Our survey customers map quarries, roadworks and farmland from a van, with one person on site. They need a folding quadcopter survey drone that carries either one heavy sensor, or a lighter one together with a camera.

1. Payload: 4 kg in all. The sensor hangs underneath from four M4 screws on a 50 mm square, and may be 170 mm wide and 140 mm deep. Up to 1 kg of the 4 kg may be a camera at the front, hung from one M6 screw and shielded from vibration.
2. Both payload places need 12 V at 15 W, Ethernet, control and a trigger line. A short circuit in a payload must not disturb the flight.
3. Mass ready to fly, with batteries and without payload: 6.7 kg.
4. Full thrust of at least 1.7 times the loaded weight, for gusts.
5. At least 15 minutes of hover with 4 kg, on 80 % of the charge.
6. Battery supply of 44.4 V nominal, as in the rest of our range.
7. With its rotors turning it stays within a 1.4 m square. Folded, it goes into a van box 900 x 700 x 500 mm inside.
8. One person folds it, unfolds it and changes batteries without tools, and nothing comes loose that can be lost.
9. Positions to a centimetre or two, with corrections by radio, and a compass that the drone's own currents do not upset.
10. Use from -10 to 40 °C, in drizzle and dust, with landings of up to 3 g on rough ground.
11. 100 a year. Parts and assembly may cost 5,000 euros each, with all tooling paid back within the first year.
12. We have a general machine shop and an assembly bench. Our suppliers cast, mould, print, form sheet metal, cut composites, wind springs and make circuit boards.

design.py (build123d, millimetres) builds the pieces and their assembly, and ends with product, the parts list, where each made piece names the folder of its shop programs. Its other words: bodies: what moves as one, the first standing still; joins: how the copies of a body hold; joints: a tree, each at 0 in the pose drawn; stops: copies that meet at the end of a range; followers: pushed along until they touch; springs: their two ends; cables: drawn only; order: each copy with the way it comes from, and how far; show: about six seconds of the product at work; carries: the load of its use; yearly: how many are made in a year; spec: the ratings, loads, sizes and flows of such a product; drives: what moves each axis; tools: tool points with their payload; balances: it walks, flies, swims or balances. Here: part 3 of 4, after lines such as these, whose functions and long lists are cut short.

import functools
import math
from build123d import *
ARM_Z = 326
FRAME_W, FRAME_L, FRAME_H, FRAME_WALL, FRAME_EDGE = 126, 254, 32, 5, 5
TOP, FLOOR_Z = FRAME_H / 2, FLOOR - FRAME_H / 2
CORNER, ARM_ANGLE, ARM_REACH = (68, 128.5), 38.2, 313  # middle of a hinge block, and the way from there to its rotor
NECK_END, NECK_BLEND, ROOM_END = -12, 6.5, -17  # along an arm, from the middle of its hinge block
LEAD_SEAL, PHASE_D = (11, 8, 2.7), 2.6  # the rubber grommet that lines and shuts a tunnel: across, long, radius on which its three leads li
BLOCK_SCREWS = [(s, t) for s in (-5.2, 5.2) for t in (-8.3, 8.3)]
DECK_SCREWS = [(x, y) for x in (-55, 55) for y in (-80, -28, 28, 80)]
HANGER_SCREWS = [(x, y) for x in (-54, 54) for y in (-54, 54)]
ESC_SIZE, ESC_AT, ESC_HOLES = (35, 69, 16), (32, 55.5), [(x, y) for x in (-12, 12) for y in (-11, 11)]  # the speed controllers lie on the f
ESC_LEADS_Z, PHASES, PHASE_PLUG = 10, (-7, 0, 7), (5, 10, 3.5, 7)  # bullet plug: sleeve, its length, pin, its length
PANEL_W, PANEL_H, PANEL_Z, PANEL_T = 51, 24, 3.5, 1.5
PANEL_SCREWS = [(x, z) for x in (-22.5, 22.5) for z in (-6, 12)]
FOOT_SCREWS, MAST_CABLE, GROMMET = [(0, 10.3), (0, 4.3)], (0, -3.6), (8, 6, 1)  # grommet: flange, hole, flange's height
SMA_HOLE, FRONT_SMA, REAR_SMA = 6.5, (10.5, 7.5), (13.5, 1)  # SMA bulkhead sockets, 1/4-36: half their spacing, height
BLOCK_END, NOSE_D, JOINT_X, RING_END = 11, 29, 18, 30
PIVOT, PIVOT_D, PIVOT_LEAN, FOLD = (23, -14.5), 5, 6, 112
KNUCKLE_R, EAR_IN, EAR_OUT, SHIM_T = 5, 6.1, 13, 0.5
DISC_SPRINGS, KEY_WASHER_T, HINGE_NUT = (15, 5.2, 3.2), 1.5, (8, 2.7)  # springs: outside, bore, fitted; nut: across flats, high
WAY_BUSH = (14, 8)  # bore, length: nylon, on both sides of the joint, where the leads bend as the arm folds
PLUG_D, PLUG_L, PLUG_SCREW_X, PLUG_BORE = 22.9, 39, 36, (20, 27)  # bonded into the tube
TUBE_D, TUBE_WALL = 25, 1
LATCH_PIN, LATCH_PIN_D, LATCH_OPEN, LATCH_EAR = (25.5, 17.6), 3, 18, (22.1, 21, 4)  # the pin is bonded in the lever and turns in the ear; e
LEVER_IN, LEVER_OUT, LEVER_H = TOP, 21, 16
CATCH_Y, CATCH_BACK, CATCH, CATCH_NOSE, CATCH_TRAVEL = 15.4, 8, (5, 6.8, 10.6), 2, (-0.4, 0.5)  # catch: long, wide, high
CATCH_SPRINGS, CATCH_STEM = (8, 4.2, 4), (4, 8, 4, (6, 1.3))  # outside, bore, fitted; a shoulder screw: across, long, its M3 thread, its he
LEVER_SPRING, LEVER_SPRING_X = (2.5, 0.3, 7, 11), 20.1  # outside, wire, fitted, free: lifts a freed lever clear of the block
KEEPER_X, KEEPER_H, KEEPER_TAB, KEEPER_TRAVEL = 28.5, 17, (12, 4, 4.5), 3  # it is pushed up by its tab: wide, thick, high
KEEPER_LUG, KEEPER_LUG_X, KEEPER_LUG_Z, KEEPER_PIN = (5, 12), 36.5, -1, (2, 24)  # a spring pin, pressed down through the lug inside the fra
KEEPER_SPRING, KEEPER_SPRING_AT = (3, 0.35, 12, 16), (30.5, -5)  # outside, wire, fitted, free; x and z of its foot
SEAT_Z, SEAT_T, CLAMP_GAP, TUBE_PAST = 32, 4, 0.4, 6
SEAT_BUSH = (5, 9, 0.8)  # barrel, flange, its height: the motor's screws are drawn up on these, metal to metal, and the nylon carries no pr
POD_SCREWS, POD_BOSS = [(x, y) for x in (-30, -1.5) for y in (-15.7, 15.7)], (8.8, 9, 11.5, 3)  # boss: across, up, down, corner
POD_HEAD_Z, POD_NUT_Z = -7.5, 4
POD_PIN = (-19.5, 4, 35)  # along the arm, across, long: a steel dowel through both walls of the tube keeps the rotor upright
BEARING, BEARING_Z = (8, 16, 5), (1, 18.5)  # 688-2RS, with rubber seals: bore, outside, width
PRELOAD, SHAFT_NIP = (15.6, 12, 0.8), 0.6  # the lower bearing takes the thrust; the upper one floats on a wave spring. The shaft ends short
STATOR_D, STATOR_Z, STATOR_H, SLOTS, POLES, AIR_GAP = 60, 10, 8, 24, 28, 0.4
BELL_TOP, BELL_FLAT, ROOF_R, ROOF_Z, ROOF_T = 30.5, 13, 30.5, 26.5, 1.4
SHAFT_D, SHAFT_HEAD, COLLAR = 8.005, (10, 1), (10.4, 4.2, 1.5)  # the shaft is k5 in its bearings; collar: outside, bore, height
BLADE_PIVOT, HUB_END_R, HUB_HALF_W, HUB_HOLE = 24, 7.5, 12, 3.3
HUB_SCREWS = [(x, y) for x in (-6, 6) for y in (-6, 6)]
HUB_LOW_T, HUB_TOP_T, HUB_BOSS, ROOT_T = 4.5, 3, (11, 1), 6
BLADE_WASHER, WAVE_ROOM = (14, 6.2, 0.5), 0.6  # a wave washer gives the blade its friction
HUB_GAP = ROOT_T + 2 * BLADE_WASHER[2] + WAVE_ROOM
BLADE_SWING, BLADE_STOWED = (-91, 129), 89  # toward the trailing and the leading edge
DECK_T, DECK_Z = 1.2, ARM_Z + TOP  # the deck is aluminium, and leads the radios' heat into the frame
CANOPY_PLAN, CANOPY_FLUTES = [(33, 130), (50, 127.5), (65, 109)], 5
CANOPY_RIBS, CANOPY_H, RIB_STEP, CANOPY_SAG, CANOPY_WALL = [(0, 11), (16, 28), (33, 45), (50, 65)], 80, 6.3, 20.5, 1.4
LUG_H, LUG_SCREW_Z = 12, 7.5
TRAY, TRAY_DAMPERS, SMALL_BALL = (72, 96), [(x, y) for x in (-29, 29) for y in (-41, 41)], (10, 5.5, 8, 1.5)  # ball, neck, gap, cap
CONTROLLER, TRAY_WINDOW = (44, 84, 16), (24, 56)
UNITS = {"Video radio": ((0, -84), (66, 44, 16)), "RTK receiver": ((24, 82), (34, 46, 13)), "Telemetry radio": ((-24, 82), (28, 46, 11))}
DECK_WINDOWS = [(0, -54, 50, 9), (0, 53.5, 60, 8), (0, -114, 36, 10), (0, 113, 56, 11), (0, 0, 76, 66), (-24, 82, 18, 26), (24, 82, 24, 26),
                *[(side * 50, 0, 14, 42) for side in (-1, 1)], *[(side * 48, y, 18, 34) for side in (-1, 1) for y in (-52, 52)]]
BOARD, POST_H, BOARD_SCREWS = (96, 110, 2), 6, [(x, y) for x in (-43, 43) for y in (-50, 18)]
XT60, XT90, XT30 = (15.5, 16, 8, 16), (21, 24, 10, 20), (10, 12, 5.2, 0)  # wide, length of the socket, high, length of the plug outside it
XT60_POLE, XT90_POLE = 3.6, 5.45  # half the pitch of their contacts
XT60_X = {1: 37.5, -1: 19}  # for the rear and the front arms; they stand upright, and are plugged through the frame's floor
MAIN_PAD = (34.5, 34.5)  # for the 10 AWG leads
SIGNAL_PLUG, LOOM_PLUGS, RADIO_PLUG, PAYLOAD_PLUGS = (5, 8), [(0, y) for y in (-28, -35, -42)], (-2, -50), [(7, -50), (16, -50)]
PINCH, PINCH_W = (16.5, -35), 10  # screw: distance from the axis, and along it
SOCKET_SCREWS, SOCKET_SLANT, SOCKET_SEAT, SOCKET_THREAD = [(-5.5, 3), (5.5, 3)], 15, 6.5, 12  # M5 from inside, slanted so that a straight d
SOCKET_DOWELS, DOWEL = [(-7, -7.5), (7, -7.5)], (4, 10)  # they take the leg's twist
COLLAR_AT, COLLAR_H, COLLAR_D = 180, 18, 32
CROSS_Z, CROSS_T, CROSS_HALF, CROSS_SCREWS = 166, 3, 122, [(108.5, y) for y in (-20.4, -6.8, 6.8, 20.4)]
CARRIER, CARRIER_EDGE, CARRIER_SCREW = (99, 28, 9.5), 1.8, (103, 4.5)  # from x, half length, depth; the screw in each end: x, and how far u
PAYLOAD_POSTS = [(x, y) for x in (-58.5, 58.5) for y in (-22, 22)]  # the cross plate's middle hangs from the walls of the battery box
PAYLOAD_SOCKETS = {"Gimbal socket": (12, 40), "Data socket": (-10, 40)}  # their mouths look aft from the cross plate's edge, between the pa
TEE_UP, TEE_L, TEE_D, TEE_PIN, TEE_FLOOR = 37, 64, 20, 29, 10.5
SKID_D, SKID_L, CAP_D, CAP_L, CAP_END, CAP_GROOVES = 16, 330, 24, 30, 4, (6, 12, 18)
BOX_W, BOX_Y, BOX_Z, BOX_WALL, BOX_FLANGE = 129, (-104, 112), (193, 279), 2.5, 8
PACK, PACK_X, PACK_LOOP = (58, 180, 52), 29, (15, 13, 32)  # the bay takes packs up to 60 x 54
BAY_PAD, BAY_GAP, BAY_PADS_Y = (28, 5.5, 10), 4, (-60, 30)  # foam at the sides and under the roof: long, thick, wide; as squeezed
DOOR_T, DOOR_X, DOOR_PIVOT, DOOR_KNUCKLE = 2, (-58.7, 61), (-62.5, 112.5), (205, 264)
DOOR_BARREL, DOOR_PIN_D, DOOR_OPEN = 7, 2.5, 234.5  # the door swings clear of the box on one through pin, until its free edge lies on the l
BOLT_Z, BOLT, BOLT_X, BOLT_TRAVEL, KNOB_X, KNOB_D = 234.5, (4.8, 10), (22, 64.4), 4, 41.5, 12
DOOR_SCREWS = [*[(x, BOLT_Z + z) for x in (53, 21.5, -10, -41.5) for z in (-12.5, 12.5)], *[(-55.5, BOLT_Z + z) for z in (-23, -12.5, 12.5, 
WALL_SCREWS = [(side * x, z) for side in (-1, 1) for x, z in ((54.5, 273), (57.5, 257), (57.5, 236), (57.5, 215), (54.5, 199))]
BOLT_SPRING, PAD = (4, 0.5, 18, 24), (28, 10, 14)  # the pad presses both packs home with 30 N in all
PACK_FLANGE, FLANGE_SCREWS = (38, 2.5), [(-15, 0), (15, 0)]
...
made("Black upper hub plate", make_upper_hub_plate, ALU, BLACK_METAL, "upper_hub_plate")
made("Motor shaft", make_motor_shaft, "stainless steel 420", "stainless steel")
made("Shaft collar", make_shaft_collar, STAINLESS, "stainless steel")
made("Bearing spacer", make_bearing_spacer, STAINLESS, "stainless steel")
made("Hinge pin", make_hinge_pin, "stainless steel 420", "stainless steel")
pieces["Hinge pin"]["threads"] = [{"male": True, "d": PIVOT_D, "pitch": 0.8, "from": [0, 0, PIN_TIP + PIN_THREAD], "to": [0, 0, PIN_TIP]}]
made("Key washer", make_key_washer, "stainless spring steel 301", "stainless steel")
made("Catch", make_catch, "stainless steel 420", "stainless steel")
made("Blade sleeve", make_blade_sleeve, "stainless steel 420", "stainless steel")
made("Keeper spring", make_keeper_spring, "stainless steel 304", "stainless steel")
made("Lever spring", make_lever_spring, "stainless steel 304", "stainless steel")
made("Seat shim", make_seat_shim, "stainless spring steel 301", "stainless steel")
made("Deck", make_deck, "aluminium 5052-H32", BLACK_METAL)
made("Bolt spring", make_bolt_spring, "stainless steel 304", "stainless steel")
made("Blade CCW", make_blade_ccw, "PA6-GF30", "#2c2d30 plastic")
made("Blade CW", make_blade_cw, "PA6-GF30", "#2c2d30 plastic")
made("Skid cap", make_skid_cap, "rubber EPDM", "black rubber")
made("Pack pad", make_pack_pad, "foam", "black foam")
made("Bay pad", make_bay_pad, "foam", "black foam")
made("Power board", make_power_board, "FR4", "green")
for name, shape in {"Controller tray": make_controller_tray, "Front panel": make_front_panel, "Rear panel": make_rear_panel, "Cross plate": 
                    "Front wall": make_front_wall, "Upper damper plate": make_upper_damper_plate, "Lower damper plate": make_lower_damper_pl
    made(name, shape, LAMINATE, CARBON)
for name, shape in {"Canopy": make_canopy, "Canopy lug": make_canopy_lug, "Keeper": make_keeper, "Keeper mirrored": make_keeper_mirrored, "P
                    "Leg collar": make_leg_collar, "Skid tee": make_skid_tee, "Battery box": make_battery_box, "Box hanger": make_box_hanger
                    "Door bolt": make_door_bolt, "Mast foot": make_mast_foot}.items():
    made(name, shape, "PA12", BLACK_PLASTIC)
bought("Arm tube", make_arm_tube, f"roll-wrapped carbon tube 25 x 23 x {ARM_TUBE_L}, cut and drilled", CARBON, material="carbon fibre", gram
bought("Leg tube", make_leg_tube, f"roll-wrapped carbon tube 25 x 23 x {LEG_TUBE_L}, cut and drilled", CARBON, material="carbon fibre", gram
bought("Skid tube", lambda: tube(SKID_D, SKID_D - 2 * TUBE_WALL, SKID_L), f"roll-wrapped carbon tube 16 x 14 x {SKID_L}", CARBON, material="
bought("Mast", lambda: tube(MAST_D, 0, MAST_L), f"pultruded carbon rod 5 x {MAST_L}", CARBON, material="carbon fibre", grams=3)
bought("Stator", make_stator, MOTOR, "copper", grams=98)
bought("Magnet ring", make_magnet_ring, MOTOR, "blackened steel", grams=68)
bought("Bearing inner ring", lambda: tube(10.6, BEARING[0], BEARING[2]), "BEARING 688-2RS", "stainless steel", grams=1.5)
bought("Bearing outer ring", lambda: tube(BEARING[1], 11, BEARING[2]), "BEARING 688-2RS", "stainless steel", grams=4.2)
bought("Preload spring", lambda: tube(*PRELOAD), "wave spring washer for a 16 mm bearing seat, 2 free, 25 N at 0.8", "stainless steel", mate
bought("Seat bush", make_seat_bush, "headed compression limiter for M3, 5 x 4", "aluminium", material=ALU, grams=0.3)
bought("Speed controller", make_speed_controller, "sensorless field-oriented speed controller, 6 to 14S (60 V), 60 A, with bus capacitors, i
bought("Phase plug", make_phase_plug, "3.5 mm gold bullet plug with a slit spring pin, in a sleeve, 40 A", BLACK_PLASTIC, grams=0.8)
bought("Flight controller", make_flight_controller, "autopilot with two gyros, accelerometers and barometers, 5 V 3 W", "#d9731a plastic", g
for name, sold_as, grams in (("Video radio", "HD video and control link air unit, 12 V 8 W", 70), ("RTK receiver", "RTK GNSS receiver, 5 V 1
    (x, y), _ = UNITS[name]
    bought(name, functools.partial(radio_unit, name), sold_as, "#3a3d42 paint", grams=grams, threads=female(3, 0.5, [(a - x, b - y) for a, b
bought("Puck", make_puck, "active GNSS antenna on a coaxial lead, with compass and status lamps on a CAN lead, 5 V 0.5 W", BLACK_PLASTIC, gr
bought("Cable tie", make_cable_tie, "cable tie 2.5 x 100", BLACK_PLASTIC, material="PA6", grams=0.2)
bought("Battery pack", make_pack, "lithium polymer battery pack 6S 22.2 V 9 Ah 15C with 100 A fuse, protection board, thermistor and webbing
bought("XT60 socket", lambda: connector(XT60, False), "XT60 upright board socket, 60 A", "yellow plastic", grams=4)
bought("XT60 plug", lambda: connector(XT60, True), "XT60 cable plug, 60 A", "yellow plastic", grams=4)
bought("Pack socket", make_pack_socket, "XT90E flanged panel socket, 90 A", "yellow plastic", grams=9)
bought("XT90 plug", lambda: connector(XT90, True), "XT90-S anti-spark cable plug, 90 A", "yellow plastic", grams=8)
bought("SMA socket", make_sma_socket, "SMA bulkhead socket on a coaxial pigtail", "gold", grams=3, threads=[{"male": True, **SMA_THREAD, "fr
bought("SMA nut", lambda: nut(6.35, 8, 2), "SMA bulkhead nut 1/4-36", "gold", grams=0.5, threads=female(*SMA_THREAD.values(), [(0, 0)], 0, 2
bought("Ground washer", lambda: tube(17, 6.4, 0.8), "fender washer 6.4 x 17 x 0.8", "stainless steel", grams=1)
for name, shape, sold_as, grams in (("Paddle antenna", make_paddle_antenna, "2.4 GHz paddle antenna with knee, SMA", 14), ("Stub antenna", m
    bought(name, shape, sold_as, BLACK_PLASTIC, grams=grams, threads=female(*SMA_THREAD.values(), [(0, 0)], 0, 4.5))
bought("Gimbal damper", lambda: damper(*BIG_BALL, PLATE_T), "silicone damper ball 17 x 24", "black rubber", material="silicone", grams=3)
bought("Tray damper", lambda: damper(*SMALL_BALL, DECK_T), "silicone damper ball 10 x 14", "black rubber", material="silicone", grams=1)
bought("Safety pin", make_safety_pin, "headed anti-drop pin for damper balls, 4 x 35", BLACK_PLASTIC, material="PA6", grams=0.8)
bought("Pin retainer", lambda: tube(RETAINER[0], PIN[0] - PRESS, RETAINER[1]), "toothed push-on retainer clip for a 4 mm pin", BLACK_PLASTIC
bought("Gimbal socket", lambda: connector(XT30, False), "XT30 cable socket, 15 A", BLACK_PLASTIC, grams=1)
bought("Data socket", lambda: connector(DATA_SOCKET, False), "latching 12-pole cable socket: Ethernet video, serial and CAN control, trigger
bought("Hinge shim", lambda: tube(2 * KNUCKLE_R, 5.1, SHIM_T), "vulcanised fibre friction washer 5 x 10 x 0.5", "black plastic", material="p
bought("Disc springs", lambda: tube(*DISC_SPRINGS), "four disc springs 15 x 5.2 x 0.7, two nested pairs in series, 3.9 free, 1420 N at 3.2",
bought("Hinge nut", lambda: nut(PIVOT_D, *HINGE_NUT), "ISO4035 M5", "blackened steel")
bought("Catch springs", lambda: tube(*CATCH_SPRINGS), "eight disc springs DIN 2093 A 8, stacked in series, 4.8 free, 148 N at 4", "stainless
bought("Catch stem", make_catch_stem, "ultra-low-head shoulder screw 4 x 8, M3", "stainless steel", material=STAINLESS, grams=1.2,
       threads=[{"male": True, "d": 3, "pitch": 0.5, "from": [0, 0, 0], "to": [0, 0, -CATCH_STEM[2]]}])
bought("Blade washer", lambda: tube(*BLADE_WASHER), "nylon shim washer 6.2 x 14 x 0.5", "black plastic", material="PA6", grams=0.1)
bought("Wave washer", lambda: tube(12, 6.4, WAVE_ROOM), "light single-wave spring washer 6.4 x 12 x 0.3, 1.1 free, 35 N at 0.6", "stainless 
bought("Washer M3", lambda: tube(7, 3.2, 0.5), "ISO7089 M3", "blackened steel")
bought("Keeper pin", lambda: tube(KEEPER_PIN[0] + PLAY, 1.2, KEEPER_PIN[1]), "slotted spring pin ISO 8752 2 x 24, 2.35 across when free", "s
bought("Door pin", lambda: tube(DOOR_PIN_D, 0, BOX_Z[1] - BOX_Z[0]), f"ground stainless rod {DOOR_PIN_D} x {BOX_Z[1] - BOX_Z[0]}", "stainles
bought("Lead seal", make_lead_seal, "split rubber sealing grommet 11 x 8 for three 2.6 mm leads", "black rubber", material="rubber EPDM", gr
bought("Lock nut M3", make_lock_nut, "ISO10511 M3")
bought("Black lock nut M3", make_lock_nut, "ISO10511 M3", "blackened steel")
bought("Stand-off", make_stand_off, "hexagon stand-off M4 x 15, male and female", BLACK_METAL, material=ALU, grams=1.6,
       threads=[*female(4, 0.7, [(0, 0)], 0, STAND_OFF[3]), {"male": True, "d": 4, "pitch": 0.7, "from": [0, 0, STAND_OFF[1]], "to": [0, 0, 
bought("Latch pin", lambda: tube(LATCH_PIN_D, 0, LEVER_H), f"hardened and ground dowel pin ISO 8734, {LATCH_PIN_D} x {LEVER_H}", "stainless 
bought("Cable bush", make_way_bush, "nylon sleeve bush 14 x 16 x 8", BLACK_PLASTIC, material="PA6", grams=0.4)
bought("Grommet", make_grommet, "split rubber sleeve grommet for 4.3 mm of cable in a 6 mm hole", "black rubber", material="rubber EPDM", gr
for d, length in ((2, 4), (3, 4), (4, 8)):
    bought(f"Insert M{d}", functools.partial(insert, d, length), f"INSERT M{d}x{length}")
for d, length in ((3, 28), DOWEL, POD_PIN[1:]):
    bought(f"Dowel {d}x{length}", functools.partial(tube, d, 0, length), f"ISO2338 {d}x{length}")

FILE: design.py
SCREW_NAMES = {"ISO7380": "Button screw M", "ISO4762": "Cap screw M", "ISO10642": "Flush screw M", "TAPPING": "Tapping screw "}
BLACK_SCREWS = ("Button screw M3x8", "Cap screw M3x10", "Cap screw M3x16")


def put(name, at, body="frame"):
    """Places one more copy of a piece, and gives that copy's name."""
    places.setdefault(name, []).append(at)
    bodies.setdefault(body, []).append(copy := f"{name}-{len(places[name])}")
    return copy


def point(at, p=(0, 0, 0)):
    return [round(v, 3) for v in (at * Pos(*p)).position]


def way(at, v=(0, 0, 1)):
    return [round(c, 5) for c in ((at * Pos(*v)).position - at.position).normalized()]


def fit(steps, copies, at, side=(0, 0, 1), travel=30):
    """The next step of the assembly: these copies come in from this side of at."""
    steps.append({"put": [copies] if isinstance(copies, str) else list(copies), "from": way(at, side), "travel": travel})
    return copies


def group(name, steps):
    order.append({"group": name, "steps": steps})
    return "@" + name


def set_on(steps, name, at, points=((0, 0),), body="frame", side=(0, 0, 1), travel=12):
    """Copies of a piece at these points of a face, in one step."""
    return fit(steps, [put(name, at * Pos(x, y, 0), body) for x, y in points], at, side, travel)


def screws(steps, kind, d, length, at, points=((0, 0),), body="frame"):
    name = f"{SCREW_NAMES[kind]}{d}x{length}"
    bought(name, functools.partial(screw, kind, d, length), f"{kind} {'M' * (kind != 'TAPPING')}{d}x{length}", "blackened steel" if name in BLACK_SCREWS else "stainless steel", material="stainless steel 304")
    return set_on(steps, name, at, points, body, travel=length + 1)


def locked(fasteners, host):
    joins.extend([copy, host, "glue"] for copy in fasteners)
    return fasteners


def inserts(steps, d, at, points, host, body="frame"):
    fitted = set_on(steps, f"Insert M{d}", at, points, body, travel=9)
    joins.extend([copy, host, "press"] for copy in fitted)
    return fitted


def face(origin, normal, x_dir=None):
    return Plane(origin, x_dir=x_dir or ((0, 1, 0) if normal[0] else (1, 0, 0)), z_dir=normal).location


def under(z):
    """A face that looks down; y on it runs backward."""
    return face((0, 0, z), (0, 0, -1))


def joint(name, kind, on, moves, at, axis=(0, 0, 1), **more):
    joints.append({"name": name, "type": kind, "on": on, "moves": moves, "at": point(at), "axis": way(at, axis), **more})


def stop(name, at, *between):
    stops.append({"joint": name, "at": at, "between": list(between)})


def cable(d, colour, *through):
    """through: (body, place, point, direction), the last two as seen from that place."""
    cables.append({"d": d, "finish": f"{colour} rubber", "through": [[body, point(at, p), way(at, v)] for body, at, p, v in through]})


def lead(d, colour, *through):
    cable(d, colour, *[("frame", WORLD, p, v) for p, v in through])


MIDDLE = Pos(0, 0, ARM_Z)
X, Y, UP, BACK_X, BACK_Y, DOWN = (1, 0, 0), (0, 1, 0), (0, 0, 1), (-1, 0, 0), (0, -1, 0), (0, 0, -1)
ALONG = Rot(0, 90, 0)  # lays a piece's z along x
SIDES = [WORLD, Rot(0, 0, 180)]
frame = put("Centre frame", MIDDLE)
order.append({"put": [frame]})

# ---- Leg sockets, end panels and mast
sockets = []
for side in SIDES:
    dowels = set_on(order, "Dowel 4x10", side * face(((FRAME_W - DOWEL[1]) / 2, 0, ARM_Z), X), SOCKET_DOWELS)
    joins += [[dowel, frame, "press"] for dowel in dowels]
    sockets.append(fit(order, put("Leg socket", side * LEG), side, X))
    for at in SOCKET_SCREWS:
        screws(order, "ISO4762", 5, 16, MIDDLE * side * socket_screw(*at) * Pos(0, 0, SOCKET_SEAT))

FRONT, REAR = (side * face((0, -FRAME_L / 2, ARM_Z), BACK_Y) for side in SIDES)
steps = [{"put": [put("Front panel", FRONT)]}]
front_sma, rear_sma = pair(*FRONT_SMA), pair(*REAR_SMA)
set_on(steps, "SMA socket", FRONT, front_sma, side=DOWN, travel=14)
set_on(steps, "SMA nut", FRONT * Pos(0, 0, PANEL_T), front_sma)
fit(order, group("front panel", steps), FRONT)
steps = [{"put": [rear_panel := put("Rear panel", REAR)]}]
joins.append([*set_on(steps, "Grommet", REAR, [MAST_CABLE], side=DOWN), rear_panel, "snap"])
set_on(steps, "SMA socket", REAR, rear_sma, side=DOWN, travel=14)
set_on(steps, "Ground washer", REAR * Pos(0, 0, PANEL_T), rear_sma[:1])
set_on(steps, "SMA nut", REAR * Pos(0, 0, PANEL_T + 0.8), rear_sma[:1])
set_on(steps, "SMA nut", REAR * Pos(0, 0, PANEL_T), rear_sma[1:])
fit(order, group("rear panel", steps), REAR)
for end in (FRONT, REAR):
    screws(order, "ISO4762", 2, 6, end * Pos(0, 0, PANEL_T), PANEL_SCREWS)
steps = [{"put": [foot := put("Mast foot", Pos(0, FRAME_L / 2 + PANEL_T, ARM_Z))]}]
mast = fit(steps, put("Mast", Pos(0, MAST_Y, MAST_FOOT_Z)), WORLD)
seat = fit(steps, put("Puck seat", Pos(0, MAST_Y, SEAT_TOP)), WORLD)
joins += [[mast, foot, "glue"], [seat, mast, "glue"], [fit(steps, put("Puck", Pos(0, MAST_Y, SEAT_TOP)), WORLD), seat, "glue"]]  # the puck on adhesive tape
fit(order, group("mast", steps), WORLD, Y)
screws(order, "TAPPING", 2.9, 16, REAR * Location((0, 0, -FRAME_WALL), (0, 180, 0)), FOOT_SCREWS)

# ---- Speed controllers, on heat-conducting paste
controllers = {(sx, sy): Location((sx * ESC_AT[0], sy * ESC_AT[1], ARM_Z + FLOOR_Z), (0, 0, 180 * (sy < 0))) for sx, sy in QUADRANTS}
controller_copies = dict(zip(controllers, fit(order, [put("Speed controller", at) for at in controllers.values()], WORLD, UP, 35)))
screws(order, "ISO7380", 3, 6, under(ARM_Z - TOP), ESC_SCREWS)

ARMS = {"rear left": ((1, 1), -43.8, (-1.1, 4.3)), "rear right": ((-1, 1), 25.3, (8.5, 10.9)), "front right": ((-1, -1), -26.8, (0, -9.5)), "front left": ((1, -1), 41.9, (0.5, -7.8))}
open_latch, stow, fold_after = {}, {}, {}
for arm, ((sx, sy), hub_angle, lags) in ARMS.items():
    hand, base = sx * sy, corner(sx, sy)
    hinge = base if hand > 0 else base * FLIP
    pivot = hinge * LEAN * Pos(*PIVOT, 0) * (WORLD if hand > 0 else FLIP)
    pod, rotor = base * Pos(ARM_REACH, 0, 0), f"{arm} rotor"
    motor = pod * Pos(0, 0, SEAT_Z)
    hub = Location(point(motor, (0, 0, BELL_TOP)), (0, 0, hub_angle))
    bell_at = hub * Pos(0, 0, -BELL_TOP)
    body = f"{arm} arm"

    # keeper
    end, keeper_body = SIDES[sy < 0] * Pos(0, FRAME_L / 2, ARM_Z), f"{arm} keeper"
    spring_at = end * Pos(hand * KEEPER_SPRING_AT[0], -SPRING_DEPTH / 2, KEEPER_SPRING_AT[1])
    spring = fit(order, put("Keeper spring", spring_at), end, Y, 8)
    keeper = fit(order, put("Keeper" if hand > 0 else "Keeper mirrored", end, keeper_body), end, Y, 14)
    joins.append([*set_on(order, "Keeper pin", end * Pos(hand * KEEPER_LUG_X, KEEPER_PIN_Y, FLOOR_Z), body=keeper_body, travel=FRAME_H), keeper, "press"])
    springs.append({"copy": spring, "from": ["frame", point(spring_at, (0, 0, KEEPER_SPRING[2]))], "to": [keeper_body, point(spring_at)]})

    # motor
    steps = [{"put": [bell := put("Motor bell", bell_at, rotor)]}]
    ring = fit(steps, put("Magnet ring", bell_at, rotor), motor, DOWN)
    shaft = fit(steps, put("Motor shaft", bell_at, rotor), motor, UP, 35)
    lower_rings, upper_rings = ([put("Bearing inner ring", bell_at * Pos(0, 0, z), rotor), put("Bearing outer ring", motor * Pos(0, 0, z), body)] for z in BEARING_Z)
    fit(steps, upper_rings, motor, DOWN, 25)
    set_on(steps, "Bearing spacer", bell_at * Pos(0, 0, BEARING_Z[0] + BEARING[2]), body=rotor, side=DOWN, travel=20)
    turning = group(f"{arm} bell", steps)
    steps = [{"put": [motor_base := put("Motor base", motor, body)]}]
    fit(steps, lower_rings, motor, DOWN, 10)
    set_on(steps, "Preload spring", motor * Pos(0, 0, BEARING_Z[1] - PRELOAD[2]), body=body)
    joins += [[ring, bell, "glue"], [shaft, bell, "press"], [upper_rings[0], shaft, "press"], [lower_rings[0], shaft, "press"], [lower_rings[1], motor_base, "press"]]
    stator = fit(steps, put("Stator", motor, body), motor)
    joins.append([stator, motor_base, "glue"])
    fit(steps, turning, motor, UP, 35)
    tail = bell_at * Pos(0, 0, BEARING_Z[0]) * FLIP
    set_on(steps, "Shaft collar", tail, body=rotor)
    locked(screws(steps, "ISO7380", 4, 8, tail * Pos(0, 0, COLLAR[2]), body=rotor), shaft)
    motor_group = group(f"{arm} motor", steps)
    joint(rotor, "hinge", body, rotor, motor, (0, 0, hand))
    drives.append({"joint": rotor, "by": [stator, ring], "rated": 0.7, "peak": 1.5, "speed": 5500 * 6})

    # pod and tube
    steps = [{"put": [pod_top := put("Pod top", pod, body)]}]
    for x, y in base_screws():
        at = pod * under(SEAT_Z - SEAT_T) * Pos(x, y, 0)
        steps.append({"put": [bush := put("Seat bush", at, body)], "path": [[0, 0, -6], [4.5 * v for v in way(at, (0, -y, 0))], [0, 0, -28]]})
        joins.append([bush, pod_top, "glue"])
    fit(steps, motor_group, motor)
    screws(steps, "ISO7380", 3, 10, pod * under(SEAT_Z - SEAT_T - SEAT_BUSH[2]), base_screws(), body)
    for x, y in POD_SCREWS:
        steps.append({"put": [put("Black lock nut M3", pod * Pos(x, y, POD_NUT_Z), body)], "path": [[0, 0, POD_BOSS[1] - POD_NUT_Z + 0.1], [15 * v for v in way(pod, (0, y, 0))]]})
    pod_pin = fit(steps, put("Dowel 4x35", pod * Pos(POD_PIN[0], 0, POD_PIN_Z), body), pod, DOWN, 25)
    arm_tube = fit(steps, put("Arm tube", base * Pos(RING_END, 0, 0) * ALONG, body), pod, DOWN)
    fit(steps, put("Pod bottom", pod, body), pod, DOWN)
    screws(steps, "ISO4762", 3, 16, pod * under(POD_HEAD_Z), POD_SCREWS, body)
    root = fit(steps, put("Arm root", hinge * LEAN, body), base, BACK_X, 50)
    screws(steps, "ISO7380", 3, 4, base * FLIP * Pos(PLUG_SCREW_X, 0, TUBE_D / 2), body=body)
    joins.append([fit(steps, put("Cable bush", base * Pos(JOINT_X, 0, 0) * ALONG, body), base, BACK_X, 12), root, "press"])

    # hinge and latch: the arm is finished on the bench, and goes onto the frame as one unit
    block_steps = [{"put": [hinge_block := put("Hinge block", hinge)]}]
    joins.append([fit(block_steps, put("Cable bush", base * Pos(WEB_X - WAY_BUSH[1], 0, 0) * ALONG), base, X, 20), hinge_block, "press"])
    seat_shim = fit(block_steps, put("Seat shim", hinge * LEAN * face((WEB_X, 0, 0), X)), base, X, 12)
    catch_at, catch_body = hinge * Pos(CATCH_BACK, CATCH_Y, 0), f"{arm} catch"
    spring, = set_on(block_steps, "Catch springs", catch_at * ALONG, side=Y)
    block_steps.append({"put": [catch := put("Catch", catch_at, catch_body)], "path": [[CATCH[0] * v for v in way(hinge, BACK_X)], [12 * v for v in way(hinge, Y)]]})  # in at the hook's window, and back onto the rails
    stem, = locked(set_on(block_steps, "Catch stem", catch_at * ALONG, body=catch_body, travel=16), catch)
    springs.append({"copy": spring, "from": [catch_body, point(catch_at)], "to": ["frame", point(catch_at, (CATCH_SPRINGS[2], 0, 0))]})
    fit(steps, group(f"{arm} block", block_steps), base, BACK_X)
    pin_steps = [{"put": [hinge_pin := put("Hinge pin", pivot, body)]}]
    set_on(pin_steps, "Hinge shim", pivot * Pos(0, 0, EAR_OUT), side=DOWN, travel=40)
    fit(steps, group(f"{arm} pin", pin_steps), pivot, UP, 40)
    for name, depth, on in (("Hinge shim", EAR_OUT, "frame"), ("Key washer", PIN_SEAT, body), ("Disc springs", PIN_SEAT + KEY_WASHER_T, body)):
        set_on(steps, name, pivot * under(-depth), body=on)
    locked(set_on(steps, "Hinge nut", pivot * under(-PIN_SEAT - KEY_WASHER_T - DISC_SPRINGS[2]), body=body), hinge_pin)
    spring_at = hinge * face((LEVER_SPRING_X, LEVER_IN - LEVER_SPRING[2], 0), Y)
    spring, = set_on(steps, "Lever spring", spring_at, body=body)
    springs.append({"copy": spring, "from": [body, point(spring_at)], "to": [f"{arm} latch", point(spring_at, (0, 0, LEVER_SPRING[2]))]})
    steps.append({"put": [lever := put("Latch lever", hinge, f"{arm} latch")], "path": [[0.65 * v for v in way(hinge, BACK_X)], [14 * v for v in way(hinge, Y)]]})  # hooked in behind the catch
    latch_pin = fit(steps, put("Latch pin", base * Pos(LATCH_PIN[0], hand * LATCH_PIN[1], -LEVER_H / 2), f"{arm} latch"), base, UP, 20)
    joins += [[pod_pin, pod_top, "glue"], [arm_tube, root, "glue"], [seat_shim, hinge_block, "glue"], [hinge_pin, root, "glue"], [latch_pin, lever, "glue"]]
    fit(order, group(body, steps), base, X, 40)
    screws(order, "ISO7380", 3, 8, base * Pos(0, 0, TOP), BLOCK_SCREWS)
    screws(order, "ISO7380", 3, 8, base * FLIP * Pos(0, 0, TOP), BLOCK_SCREWS)
    seal_at = base * face((ROOM_END, 0, 0), X)
    joins.append([*set_on(order, "Lead seal", seal_at, side=DOWN, travel=10), frame, "press"])
    controller = controllers[sx, sy]
    plugs = set_on(order, "Phase plug", controller * face((0, ESC_SIZE[1] / 2, ESC_LEADS_Z), Y), [(x, 0) for x in PHASES], travel=8)
    joins += [[plug, controller_copies[sx, sy], "press"] for plug in plugs]  # by their sprung contacts

    # propeller
    colour = "Red" if sy < 0 else "Black"
    steps = [{"put": [lower := put(f"{colour} lower hub plate", hub, rotor)]}]
    sleeves = set_on(steps, "Blade sleeve", hub, PIVOTS, rotor, DOWN, 16)
    joins += [[sleeve, lower, "press"] for sleeve in sleeves]
    fit(order, group(f"{arm} hub", steps), hub)
    heads = locked(screws(order, "ISO7380", 3, 10, hub * Pos(0, 0, HUB_LOW_T), HUB_SCREWS, rotor), bell)
    washers = set_on(order, "Blade washer", hub * Pos(0, 0, HUB_LOW_T), PIVOTS, rotor)
    root_z = HUB_LOW_T + BLADE_WASHER[2]
    arm_angle = math.degrees(math.atan2(sy * sin(ARM_ANGLE), sx * cos(ARM_ANGLE)))
    across = (arm_angle - hub_angle) % 180 - 90  # turns the hub square to its arm
    stow[arm], blades = {rotor: round(hand * across, 1)}, []
    for k, lag in enumerate(lags):
        name, at = f"{arm} blade {k + 1}", hub * Rot(0, 0, 180 * k) * Pos(BLADE_PIVOT, 0, root_z + ROOT_T / 2) * Rot(0, 0, lag)
        blades.append(put("Blade CCW" if hand > 0 else "Blade CW", at, name))
        joint(name, "hinge", rotor, name, at, (0, 0, hand), range=[round(v - hand * lag, 1) for v in BLADE_SWING], holds_by=[washers[1 - k], blades[-1]])
        stop(name, joints[-1]["range"][0], blades[-1], lower)
        stop(name, joints[-1]["range"][1], blades[-1], heads[HUB_SCREWS.index(tuple((1 - 2 * k) * HUB_SCREWS[-1][0] * v for v in (1, hand)))])
        to_arm = (arm_angle + 180 * (hand < 0) - hub_angle - across - 180 * k + 180) % 360 - 180  # inward on the arms that go over, outward on those that go under
        stow[arm][name] = round(hand * (math.copysign(BLADE_STOWED, to_arm) - lag), 1)
    fit(order, blades, hub)
    set_on(order, "Blade washer", hub * Pos(0, 0, root_z + ROOT_T), PIVOTS, rotor)
    set_on(order, "Wave washer", hub * Pos(0, 0, HUB_LOW_T + HUB_GAP - WAVE_ROOM), PIVOTS, rotor)
    fit(order, put(f"{colour} upper hub plate", hub * Pos(0, 0, HUB_LOW_T + HUB_GAP), rotor), hub)
    pivot_screws = screws(order, "ISO7380", 4, 12, hub * Pos(0, 0, HUB_LOW_T + HUB_GAP + HUB_TOP_T + HUB_BOSS[1]), PIVOTS, rotor)
    for copy, sleeve in zip(pivot_screws, sleeves):
        locked([copy], sleeve)

    # keeper, latch and fold
    joint(keeper_body, "slide", "frame", keeper_body, end * Pos(hand * KEEPER_LUG_X, 0, 0), UP, range=[0, KEEPER_TRAVEL])
    joint(f"{arm} latch", "hinge", body, f"{arm} latch", hinge * Pos(*LATCH_PIN, 0), DOWN, range=[0, LATCH_OPEN], after={keeper_body: KEEPER_TRAVEL}, holds_by=[keeper, lever])
    open_latch[arm] = {keeper_body: KEEPER_TRAVEL, f"{arm} latch": LATCH_OPEN}
    joint(f"{arm} fold", "hinge", "frame", body, hinge * LEAN * Pos(*PIVOT, 0), DOWN, range=[0, FOLD], after=fold_after.setdefault(arm, {}), holds_by=[lever, catch])
    joint(catch_body, "slide", "frame", catch_body, catch_at, X, range=list(CATCH_TRAVEL))
    followers.append({"joint": catch_body, "between": [catch, lever], "toward": -1})
    stop(catch_body, CATCH_TRAVEL[0], stem, hinge_block)
    stop(catch_body, CATCH_TRAVEL[1], catch, hinge_block)
    stop(f"{arm} latch", 0, lever, hinge_block)
    stop(keeper_body, 0, keeper, frame)
    stop(keeper_body, KEEPER_TRAVEL, keeper, frame)
    stop(f"{arm} latch", LATCH_OPEN, lever, root)
    stop(f"{arm} fold", 0, root, seat_shim)
    stop(f"{arm} fold", FOLD, root, hinge_block)

    # leads: three 16 AWG phases from the stator, past the dowel and through the hinge and the seal, with a slack bight in the tube for the fold
    for x, (t, up), (past, level) in zip(PHASES, SEAL_HOLES, ((6.5, -2), (5.5, 2), (-5.5, 0))):
        cable(PHASE_D, "black", ("frame", controller, (x, ESC_SIZE[1] / 2 + PHASE_PLUG[1], ESC_LEADS_Z), Y), ("frame", base, (ROOM_END - 0.5, t, up), X), ("frame", base, (JOINT_X - 14, t, up), X), (body, base, (RING_END + 8, t, up), X),
              *[(body, base, (PLUG_END + 20 + 22 * k, t, up + 1 + 5.5 * (-1) ** k), X) for k in range(8)],
              (body, pod, (POD_PIN[0], past, level), X), (body, pod, (TUBE_PAST + 4, past, level), X), (body, pod, (24.5, t, level + 15), UP), (body, pod, (24.5, t, SEAT_Z + STATOR_Z - 3), UP))

OVER = {"rear left": "front left", "front right": "rear right"}  # an arm that folds under, and the one that must lie over it first
for arm in ARMS:
    first = OVER.get(arm)
    fold_after[arm].update({**stow[first], **open_latch[first], f"{first} fold": FOLD} if first else {}, **stow[arm], **open_latch[arm])

# ---- Gimbal bracket
bracket_at = Pos(0, BRACKET_Y, BRACKET_Z)
low_z = -2 * PLATE_T - BIG_BALL[2]
steps = [{"put": [lower_plate := put("Lower damper plate", bracket_at * Pos(0, 0, low_z))]}]
shoe = fit(steps, put("Gimbal shoe", bracket_at * Pos(0, 0, low_z + PLATE_T)), WORLD)
screws(steps, "ISO7380", 3, 8, bracket_at * under(low_z), [(x, -y) for x, y in SHOE_SCREWS])
gimbal_sockets = {name: bracket_at * Pos(side * GIMBAL_SOCKET[0], GIMBAL_SOCKET[1], low_z + PLATE_T + XT30[2] / 2) * SIDES[1] for name, side in (("Gimbal socket", 1), ("Data socket", -1))}
joins += [[fit(steps, put(name, at), WORLD), lower_plate, "glue"] for name, at in gimbal_sockets.items()]
hung = group("gimbal plate", steps)
steps = [{"put": [put("Bracket", bracket_at)]}]
upper_plate = fit(steps, put("Upper damper plate", bracket_at * Pos(0, 0, -PLATE_T)), WORLD, DOWN)
screws(steps, "ISO7380", 3, 10, bracket_at * Pos(0, 0, BRACKET_T), BRACKET_EARS)
set_on(steps, "Lock nut M3", bracket_at * under(-PLATE_T), BRACKET_EARS)
balls = set_on(steps, "Gimbal damper", bracket_at * Pos(0, 0, low_z + PLATE_T), DAMPERS, side=DOWN)
fit(steps, hung, WORLD, DOWN)
pins = set_on(steps, "Safety pin", bracket_at * Pos(0, 0, BIG_BALL[3]), DAMPERS, travel=PIN[1] + 1)
retainers = set_on(steps, "Pin retainer", bracket_at * under(low_z - RETAINER[2]), [(x, -y) for x, y in DAMPERS])
for ball, pin, retainer in zip(balls, pins, retainers):
    joins += [[ball, upper_plate, "snap"], [ball, lower_plate, "snap"], [pin, ball, "press"], [retainer, pin, "clamp"]]
fit(order, group("gimbal bracket", steps), WORLD, DOWN)
screws(order, "ISO7380", 3, 10, Pos(0, BRACKET_Y, ARM_Z + FLOOR_Z), UPRIGHT_SCREWS)

# ---- Battery box, with the power board on its roof
DOOR_FACE, WALL_FACE = face((0, DOOR_IN, 0), Y, BACK_X), face((0, BOX_Y[0] + DOOR_T, 0), BACK_Y)
door_points = [(-x, z) for x, z in DOOR_SCREWS]
steps = [{"put": [door_frame := put("Door frame", WORLD, "door")]}]
inserts(steps, 2, DOOR_FACE, door_points, door_frame, "door")
bolt = fit(steps, put("Door bolt", Pos(0, BOLT_Y, BOLT_Z), "door bolt"), WORLD, Y)
knob_insert, = inserts(steps, 3, face((KNOB_X, BOLT_Y + BOLT[0] / 2, BOLT_Z), Y), [(0, 0)], bolt, "door bolt")
spring = fit(steps, put("Bolt spring", Pos(BOLT_SEAT, BOLT_Y, BOLT_Z) * ALONG, "door"), WORLD, Y)
door = fit(steps, put("Door", DOOR_FACE, "door"), WORLD, Y)
screws(steps, "ISO10642", 2, 6, DOOR_FACE * Pos(0, 0, DOOR_T), door_points, "door")
locked(set_on(steps, "Door knob", face((KNOB_X, BOLT_Y + BOLT[0] / 2, BOLT_Z), Y), body="door bolt"), knob_insert)
pad = fit(steps, put("Pack pad", face((0, PAD_Y, BOLT_Z - 17 + PAD[2] / 2), BACK_Y), "door"), WORLD, BACK_Y)
joins.append([pad, door_frame, "glue"])
door_group = group("door", steps)

pieces["Door knob"]["threads"] = [{"male": True, "d": 3, "pitch": 0.5, "from": [0, 0, -KNOB_RELIEF[0]], "to": [0, 0, KNOB_STUD[0][1]]}]
steps = [{"put": [box := put("Battery box", WORLD)]}]
inserts(steps, 4, under(BOSS_Z), HANGER_SCREWS, box)
inserts(steps, 4, under(POST_Z), PAYLOAD_POSTS, box)
set_on(steps, "Stand-off", Pos(0, 0, CROSS_Z + CROSS_T), PAYLOAD_POSTS, side=DOWN)
inserts(steps, 3, Pos(0, 0, BOARD_Z), BOARD_SCREWS, box)
inserts(steps, 2, WALL_FACE, WALL_SCREWS, box)
bay_pads = [*[Plane((side * BOX_IN, y, BOX_Z[0] + BOX_WALL + (PACK[2] - BAY_PAD[2]) / 2), x_dir=(0, side, 0)).location for side in (-1, 1) for y in BAY_PADS_Y],
            *[Plane((x + BAY_PAD[2] / 2, BAY_ROOF_Y, BAY_ROOF), x_dir=Y, z_dir=BACK_X).location for x in (-PACK_X, PACK_X)]]
joins += [[fit(steps, put("Bay pad", at), at, Y, 6), box, "glue"] for at in bay_pads]
fit(steps, put("Front wall", WALL_FACE), WALL_FACE)
screws(steps, "ISO10642", 2, 6, WALL_FACE * Pos(0, 0, DOOR_T), WALL_SCREWS)
for at in PACK_SOCKETS:
    inserts(steps, 2, at * face((0, -PACK_FLANGE[1], 0), Y), FLANGE_SCREWS, box)
pack_sockets = fit(steps, [put("Pack socket", at) for at in PACK_SOCKETS], PACK_SOCKETS[0], Y, 75)
for at in PACK_SOCKETS:
    screws(steps, "ISO4762", 2, 6, at * face((0, 0, 0), Y), FLANGE_SCREWS)
board_top = BOARD_Z + BOARD[2]
board_steps = [{"put": [board := put("Power board", Pos(0, 0, BOARD_Z))]}]
mouths = {(sx, sy): Pos(sx * XT60_X[sy], 0, board_top + XT60[1]) * Rot(90, 0, 0) for sx, sy in QUADRANTS}
arm_sockets = fit(board_steps, [put("XT60 socket", at) for at in mouths.values()], WORLD)
fit(steps, group("power board", board_steps), WORLD)
screws(steps, "ISO7380", 3, 6, Pos(0, 0, board_top), BOARD_SCREWS)
box_group = group("battery box", steps)
fit(order, put("Box hanger", Pos(0, 0, BOX_Z[1])), WORLD, DOWN)
fit(order, box_group, WORLD, DOWN, 35)
screws(order, "ISO7380", 4, 40, Pos(0, 0, ARM_Z + FLOOR_Z), HANGER_SCREWS)
for plug, socket in zip(fit(order, [put("XT60 plug", at) for at in mouths.values()], WORLD, UP, 50), arm_sockets):
    joins += [[socket, board, "solder"], [plug, socket, "press"]]  # a plug holds by its sprung contacts
joint("door", "hinge", "frame", "door", Pos(*DOOR_PIVOT, BOLT_Z), range=[0, DOOR_OPEN], after={"door bolt": BOLT_TRAVEL}, holds_by=[bolt, box])
joint("door bolt", "slide", "door", "door bolt", Pos(KNOB_X, BOLT_Y, BOLT_Z), BACK_X, range=[0, BOLT_TRAVEL])
stop("door bolt", 0, bolt, door_frame)
stop("door bolt", BOLT_TRAVEL, bolt, door_frame)
springs.append({"copy": spring, "from": ["door", [BOLT_SEAT, BOLT_Y, BOLT_Z]], "to": ["door bolt", [BOLT_X[0], BOLT_Y, BOLT_Z]]})

# ---- Landing gear. The cross plate goes on with its collars; each leg is then pushed up through its collar into its socket.
steps, collars = [{"put": [cross_plate := put("Cross plate", Pos(0, 0, CROSS_Z))]}], []
for side in SIDES:
    collar_steps = [{"put": [collar := put("Leg collar", side * LEG)]}]
    inserts(collar_steps, 3, side * Pos(0, 0, CROSS_Z), CROSS_SCREWS, collar)
    for end in (-1, 1):
        screws(collar_steps, "TAPPING", 2.2, 6.5, side * face((CARRIER_SCREW[0], end * CARRIER[1], CROSS_Z - CARRIER_SCREW[1]), (0, end, 0)))
    collars.append(collar)
    fit(steps, group(f"collar {len(collars)}", collar_steps), WORLD, DOWN)
    screws(steps, "ISO7380", 3, 8, side * Pos(0, 0, CROSS_Z + CROSS_T), CROSS_SCREWS)
payload_sockets = {name: Pos(*at, CROSS_Z + CROSS_T + XT30[2] / 2) for name, at in PAYLOAD_SOCKETS.items()}
joins += [[fit(steps, put(name, at), WORLD), cross_plate, "glue"] for name, at in payload_sockets.items()]
fit(order, group("cross plate", steps), WORLD, DOWN)
screws(order, "ISO7380", 4, 10, under(CROSS_Z), PAYLOAD_POSTS)
for side, socket, collar in zip(SIDES, sockets, collars):
    leg = side * LEG
    skid = leg * Pos(0, 0, TEE_Z)
    steps = [{"put": [tee := put("Skid tee", skid)]}]
    skid_tube = fit(steps, put("Skid tube", skid * face((0, -SKID_L / 2, 0), Y)), skid, Y, SKID_L)
    for turn in SIDES:
        cap = fit(steps, put("Skid cap", skid * turn * face((0, SKID_L / 2 + CAP_END, 0), BACK_Y)), skid * turn, Y)
        joins.append([cap, skid_tube, "press"])
    leg_tube = fit(steps, put("Leg tube", skid * Pos(0, 0, TEE_FLOOR + 4)), leg)
    tee_pin = fit(steps, put("Dowel 3x28", skid * face((0, -14, TEE_PIN), Y)), skid, Y)
    fit(order, group(f"leg {len(places['Skid tee'])}", steps), leg, DOWN, COLLAR_AT + 10)
    cheeks = [leg * face((k * 5.5, *COLLAR_PINCH), (k, 0, 0)) for k in (1, -1)]
    for cheek in cheeks:
        set_on(order, "Washer M3", cheek, travel=5)
    screws(order, "ISO4762", 3, 16, cheeks[0] * Pos(0, 0, 0.5))
    set_on(order, "Black lock nut M3", cheeks[1] * Pos(0, 0, 0.5), travel=6)
    screws(order, "ISO4762", 3, 10, leg * face((PINCH[0], -PINCH_W / 2, PINCH[1]), BACK_Y))
    joins += [[skid_tube, tee, "glue"], [leg_tube, tee, "glue"], [tee_pin, tee, "glue"], [collar, leg_tube, "clamp"], [socket, leg_tube, "clamp"]]
stop("door", DOOR_OPEN, door, leg_tube)

# ---- Deck and avionics
deck_top, tray_z = DECK_Z + DECK_T, DECK_Z + DECK_T + SMALL_BALL[2]
steps = [{"put": [deck := put("Deck", Pos(0, 0, DECK_Z))]}]
for name, (at, _) in UNITS.items():
    set_on(steps, name, Pos(0, 0, deck_top), [at])
    screws(steps, "ISO7380", 3, 6, under(DECK_Z), [(x, -y) for x, y in unit_screws(name)])
balls = set_on(steps, "Tray damper", Pos(0, 0, deck_top), TRAY_DAMPERS)
tray = fit(steps, put("Controller tray", Pos(0, 0, tray_z)), WORLD)
joins += [*[[ball, plate, "snap"] for ball in balls for plate in (deck, tray)], [fit(steps, put("Flight controller", Pos(0, 0, tray_z + DECK_T)), WORLD), tray, "glue"]]  # on foam tape
fit(order, group("deck", steps), WORLD)
screws(order, "ISO7380", 3, 10, Pos(0, 0, deck_top), [at for at in DECK_SCREWS if at not in canopy_lugs()])
flanks = []
for x, y in canopy_lugs():
    at = Location((x, y, deck_top), (0, 0, 180 * (x < 0)))
    lug = fit(order, put("Canopy lug", at), WORLD)
    screws(order, "ISO7380", 3, 12, at * Pos(0, 0, 3))
    flanks.append(at * face((CANOPY_PLAN[2][0] - CANOPY_WALL - abs(x), 0, LUG_SCREW_Z), X))
    inserts(order, 2, flanks[-1], [(0, 0)], lug)
fit(order, put("Canopy", Pos(0, 0, deck_top)), WORLD, UP, 60)
for at in flanks:
    screws(order, "ISO10642", 2, 6, at * Pos(0, 0, CANOPY_WALL))

# ---- Antennas, packs and door
order.append({"put": [tie := put("Cable tie", Pos(0, MAST_Y, TIE_Z))], "in_place": "tied"})
joins.append([tie, mast, "tie"])
for (x, z), angle in zip(front_sma, (-135.5, -44.5)):
    order.append({"put": [put("Paddle antenna", FRONT * Location((x, z, SMA_OUT), (0, 0, angle)))], "path": [[0, -25, 0], [0, 0, 200]]})
set_on(order, "Stub antenna", REAR * Pos(0, 0, SMA_OUT), rear_sma[:1])
fit(order, put("Whip antenna", REAR * Location((*rear_sma[1], SMA_OUT), (0, 0, -27))), REAR, UP, 8)
for x in (-PACK_X, PACK_X):
    fit(order, put("Battery pack", Pos(x, PACK_Y, BOX_Z[0] + BOX_WALL)), WORLD, Y, 220)
joins += [[plug, socket, "press"] for plug, socket in zip(fit(order, [put("XT90 plug", at) for at in PACK_SOCKETS], PACK_SOCKETS[0], Y, 55), pack_sockets)]  # by their sprung contacts
order.append({"put": [door_group], "turn": {"at": [BOX_IN, BOLT_Y, BOLT_Z], "axis": [0, 0, 1], "angle": -4}, "path": [[-5, 0, 0], [0, 35, 0]]})  # bolt first, then the hinge side
joins.append([fit(order, put("Door pin", Pos(*DOOR_PIVOT, BOX_Z[0])), WORLD, DOWN, 90), box, "glue"])

#   44.4 V (50.4 V full), 90 A peak: two fused 6S packs in series, anti-spark XT90 plugs, 10 AWG to the power board, its bulk capacitors and its current sensor. Unplugging a pack cuts all drives.
#     Each speed controller (60 A) takes 22.5 A at most through an XT60 and a 14 AWG pair, and gives three phases to its stator through bullet plugs and 16 AWG leads. The motors have no brake and no encoder.
#   5 V, 1 A, three times, each from its own fuse and converter: either of two carries the flight controller, and through it the puck and the RTK receiver, alone (0.9 A); the third feeds only the telemetry radio (0.2 A).
#   12 V, 1 A, from a fourth fuse and converter: the video and control radio (0.7 A), and nothing else.
#   12 V, 3 A, from a fifth: the payload. The outlets for the gimbal bracket and the cross plate each have a quick 2 A fuse, which the converter's 6 A limit clears.
#   Puck: a CAN lead to the flight controller for compass, lamps and supply, and a coaxial lead to the RTK receiver.
#   Signals: flight controller to the power board by three looms, and on to each speed controller by a white lead. A motor-stop command comes by either radio.
#   Payload: each station's data socket has an Ethernet lead to the video radio, and a lead to the flight controller for gimbal control, trigger and time mark.
#   Antennas: the paddles serve the video radio, the stub the RTK receiver's corrections, the whip the telemetry radio.
POLE, socket_back, lead_y = XT90_POLE, point(PACK_SOCKETS[0], (0, -XT90[1], 0))[1:], DOOR_IN - 9.5
into_hanger, out_of_hanger = way(PACK_SOCKETS[0], BACK_Y), way(PACK_SOCKETS[0], Y)
for side, at in zip((-1, 1), PACK_SOCKETS):
    for pole, tint in ((POLE, "red"), (-POLE, "black")):
        x = side * (PACK_X + PACK_LOOP[0]) + pole  # beside the pack's loop, low down, which leaves slack to pull the plug
        lead(4, tint, ((x, PACK_Y + PACK[1], BOLT_Z - 26), Y), (((x + side * PACK_X + pole) / 2, lead_y - 1, BOLT_Z - 6), (-side * 0.3, 0.15, 1)), ((side * PACK_X + pole, lead_y, BOLT_Z + 14), UP), (point(at, (pole, XT90[3], 0)), into_hanger))
for side, tint in ((1, "red"), (-1, "black")):
    lead(4.5, tint, ((side * (PACK_X + POLE), *socket_back), into_hanger), ((side * MAIN_PAD[0], MAIN_PAD[1] + 14, board_top + 16), BACK_Y), ((side * MAIN_PAD[0], MAIN_PAD[1], board_top), DOWN))
lead(4.5, "blue", ((PACK_X - POLE, *socket_back), into_hanger), (point(Pos(-PACK_X, 0, 0) * PACK_SOCKETS[1], (0, -XT90[1] - 18, 0)), BACK_X), ((POLE - PACK_X, *socket_back), out_of_hanger))
for (sx, sy), at in mouths.items():
    (x, _, z), inlet_y, inlet_z = point(at, (0, XT60[3], 0)), sy * (ESC_AT[1] - ESC_SIZE[1] / 2), ARM_Z + FLOOR_Z + ESC_LEADS_Z
    for pole, tint in ((XT60_POLE, "red"), (-XT60_POLE, "black")):
        lead(3, tint, ((x + pole, 0, z), UP), ((0.7 * x + 0.3 * sx * ESC_AT[0] + pole, sy * 8, z + 8), (sx * ESC_AT[0] - x, sy * 20, 0)), ((sx * ESC_AT[0] + pole, inlet_y, inlet_z + 1), (0, sy, -0.2)))
    lead(1.8, "white", ((sx * SIGNAL_PLUG[0], sy * SIGNAL_PLUG[1], board_top + 7), UP), ((sx * SIGNAL_PLUG[0], sy * SIGNAL_PLUG[1], ARM_Z + FLOOR_Z), UP), ((sx * (ESC_AT[0] - 13), inlet_y, inlet_z), (0, sy, 0)))
controller_top = tray_z + DECK_T + CONTROLLER[2] - 4
window_y, radio_y = DECK_WINDOWS[0][1], UNITS["Video radio"][0][1] + UNITS["Video radio"][1][1] / 2
for (x, y), across in zip(LOOM_PLUGS, (-4, 0, 4)):
    lead(2.5, "grey", ((x, y, board_top + 4), UP), ((across, y - 3, ARM_Z - TOP), UP), ((across, window_y + 2, deck_top), UP), ((across, window_y + 1, controller_top + 5), UP), ((2 * across, -43, controller_top + 15), Y), ((2 * across, -33, controller_top), DOWN))
lead(2.5, "red", ((*RADIO_PLUG, board_top + 7), UP), ((-7, -50, ARM_Z - TOP), UP), ((-10, window_y, deck_top + 1), UP), ((-10, radio_y, deck_top + 10), BACK_Y))
lead(3, "grey", ((14, -25, controller_top), UP), ((16, -45, controller_top + 20), BACK_Y), ((16, -66, deck_top + 16), DOWN))
for name in ("RTK receiver", "Telemetry radio"):
    (x, y), (_, length, h) = UNITS[name]
    lead(3, "grey", ((x / 2, 33, controller_top), UP), ((x * 0.7, 48, controller_top + 13), Y), ((x, y - length / 2 + 5, deck_top + h), DOWN))
for x, z in front_sma:
    lead(1.8, "black", ((x, 8 - FRAME_L / 2, ARM_Z + z), Y), ((x, -112.5, ARM_Z + z + 6.5), UP), ((x, -112.5, deck_top + 1), UP), ((x, -106, deck_top + 7.5), Y))
for x, z in rear_sma:
    lead(1.8, "black", ((x, FRAME_L / 2 - 8, ARM_Z + z), BACK_Y), ((x, 112, ARM_Z + z + 7), UP), ((x, 112, deck_top - 1), UP), ((x, 105, deck_top + 6), BACK_Y))
for d, x, end in ((PUCK_COAX, COMPASS_LEAD / 2, [((8, 110, deck_top + 12), UP), ((18, 96, deck_top + 26), BACK_Y), ((22, 84, deck_top + UNITS["RTK receiver"][1][2]), DOWN)]),
                  (COMPASS_LEAD, -PUCK_COAX / 2, [((-1, 110, deck_top + 12), UP), ((-1, 85, deck_top + 32), (0, -1, 0.4)), ((3, 38, controller_top + 18), BACK_Y), ((7, 25, controller_top), DOWN)])):
    lead(d, "black", ((x, MAST_Y + 21, SEAT_TOP - 1.5), DOWN), ((x, MAST_Y + (MAST_D + MAST_LEAD) / 2, TIE_Z + 2), DOWN), ((x, MAST_Y + 8, ARM_Z + 8), DOWN), ((x, MAST_Y - 6, ARM_Z - 5), BACK_Y),
         ((x, FRAME_L / 2 + 6, ARM_Z + MAST_CABLE[1]), BACK_Y), ((x, FRAME_L / 2 - FRAME_WALL - 1, ARM_Z + MAST_CABLE[1]), BACK_Y), ((1.5 * x, 110.5, ARM_Z + 9), UP), *end)


def to_bracket(x, socket, dx=0):
    """From the frame's front bay, down through its floor and the bracket."""
    return [((x, -100, ARM_Z - 4), (0, -1, -0.6)), ((x, -112, ARM_Z - TOP - 4), (0, -0.5, -1)), ((x, -120.5, BRACKET_Z + 2), (0, -0.3, -1)), ((x, -140, BRACKET_Z - 10), BACK_Y), (point(gimbal_sockets[socket], (dx, -XT30[1], 0)), BACK_Y)]


def to_cross_plate(x, socket, dx=0):
    """From the hanger, under the box's roof, down behind its front wall and back under its floor."""
    behind, under_roof, end = BOX_Y[0] + (DOOR_T + BOX_FLANGE) / 2, BOX_Z[1] - BOX_WALL - 5, point(payload_sockets[socket], (dx, -XT30[1], 0))
    return [((x, -63, BOX_Z[1] + 2), (0, -0.3, -1)), ((x, -78, under_roof), BACK_Y), ((x, behind + 9, under_roof), BACK_Y), ((x, behind, under_roof - 9), DOWN), ((x, behind, BOX_Z[0] + 3), DOWN), ((x, behind + 10, BOX_Z[0] - 7), Y),
            ((end[0], -42, end[2]), Y), (end, Y)]


def from_radio(x):
    return [((x, radio_y, deck_top + 10), Y), ((x, window_y, deck_top + 1), DOWN)]


def from_controller(x):
    return [((x, -33, controller_top), UP), ((x, -43, controller_top + 15), BACK_Y), ((x, window_y + 1, controller_top + 5), DOWN), ((x, window_y + 2, deck_top), DOWN)]


lead(2.5, "black", ((*PAYLOAD_PLUGS[0], board_top + 7), UP), ((7, -54, ARM_Z - TOP), (0, -0.5, 1)), ((4, -75, ARM_Z - 2), BACK_Y), *to_bracket(4, "Gimbal socket"))
lead(3, "black", *from_radio(11), ((0, -72, ARM_Z + 5), (-0.3, -1, 0)), *to_bracket(0, "Data socket", -3))
lead(2.5, "black", *from_controller(-14), ((-7, -72, ARM_Z + 6), (0.3, -1, 0)), *to_bracket(-4, "Data socket", 3))
lead(2.5, "black", ((*PAYLOAD_PLUGS[1], board_top + 7), UP), ((13, -57, board_top + 15), (-0.4, -1, 0)), ((8, -64, board_top + 6), (-0.3, 0, -1)), *to_cross_plate(5, "Gimbal socket"))
lead(3, "black", *from_radio(-17), ((-6, -62, ARM_Z - 6), (0.3, 0, -1)), ((-5, -62, ARM_Z - TOP - 4), DOWN), *to_cross_plate(-5, "Data socket", -3))
lead(2.5, "black", *from_controller(14), ((6, -60, ARM_Z - 6), (-0.3, -0.2, -1)), ((4, -62, ARM_Z - TOP - 4), DOWN), *to_cross_plate(0, "Data socket", 3))


@functools.cache
def shape_of(name):
    return shapes[name]()


def copies(name):
    return [at * shape_of(name) for at in places[name]]


if __name__ == "__main__":
    assembly = Compound(children=[
        *copies("Centre frame"),  # Centre frame
        *copies("Dowel 4x10"),  # Dowel 4x10
        *copies("Leg socket"),  # Leg socket
        *copies("Cap screw M5x16"),  # Cap screw M5x16
        *copies("Front panel"),  # Front panel
        *copies("SMA socket"),  # SMA socket
        *copies("SMA nut"),  # SMA nut
        *copies("Rear panel"),  # Rear panel
        *copies("Grommet"),  # Grommet

        *copies("Ground washer"),  # Ground washer
        *copies("Cap screw M2x6"),  # Cap screw M2x6
        *copies("Mast foot"),  # Mast foot
        *copies("Mast"),  # Mast
        *copies("Puck seat"),  # Puck seat
        *copies("Puck"),  # Puck
        *copies("Tapping screw 2.9x16"),  # Tapping screw 2.9x16
        *copies("Speed controller"),  # Speed controller
        *copies("Button screw M3x6"),  # Button screw M3x6
        *copies("Keeper spring"),  # Keeper spring
        *copies("Keeper"),  # Keeper
        *copies("Keeper pin"),  # Keeper pin
        *copies("Tapping screw 2.2x6.5"),  # Tapping screw 2.2x6.5
        *copies("Motor bell"),  # Motor bell
        *copies("Magnet ring"),  # Magnet ring
        *copies("Motor shaft"),  # Motor shaft
        *copies("Bearing inner ring"),  # Bearing inner ring
        *copies("Bearing outer ring"),  # Bearing outer ring
        *copies("Bearing spacer"),  # Bearing spacer
        *copies("Motor base"),  # Motor base
        *copies("Preload spring"),  # Preload spring
        *copies("Stator"),  # Stator
        *copies("Shaft collar"),  # Shaft collar
        *copies("Button screw M4x8"),  # Button screw M4x8
        *copies("Pod top"),  # Pod top
        *copies("Seat bush"),  # Seat bush
        *copies("Button screw M3x10"),  # Button screw M3x10
        *copies("Black lock nut M3"),  # Black lock nut M3
        *copies("Dowel 4x35"),  # Dowel 4x35
        *copies("Arm tube"),  # Arm tube
        *copies("Pod bottom"),  # Pod bottom
        *copies("Cap screw M3x16"),  # Cap screw M3x16
        *copies("Arm root"),  # Arm root
        *copies("Button screw M3x4"),  # Button screw M3x4
        *copies("Cable bush"),  # Cable bush
        *copies("Hinge block"),  # Hinge block
        *copies("Seat shim"),  # Seat shim
        *copies("Catch springs"),  # Catch springs
        *copies("Catch"),  # Catch
        *copies("Catch stem"),  # Catch stem
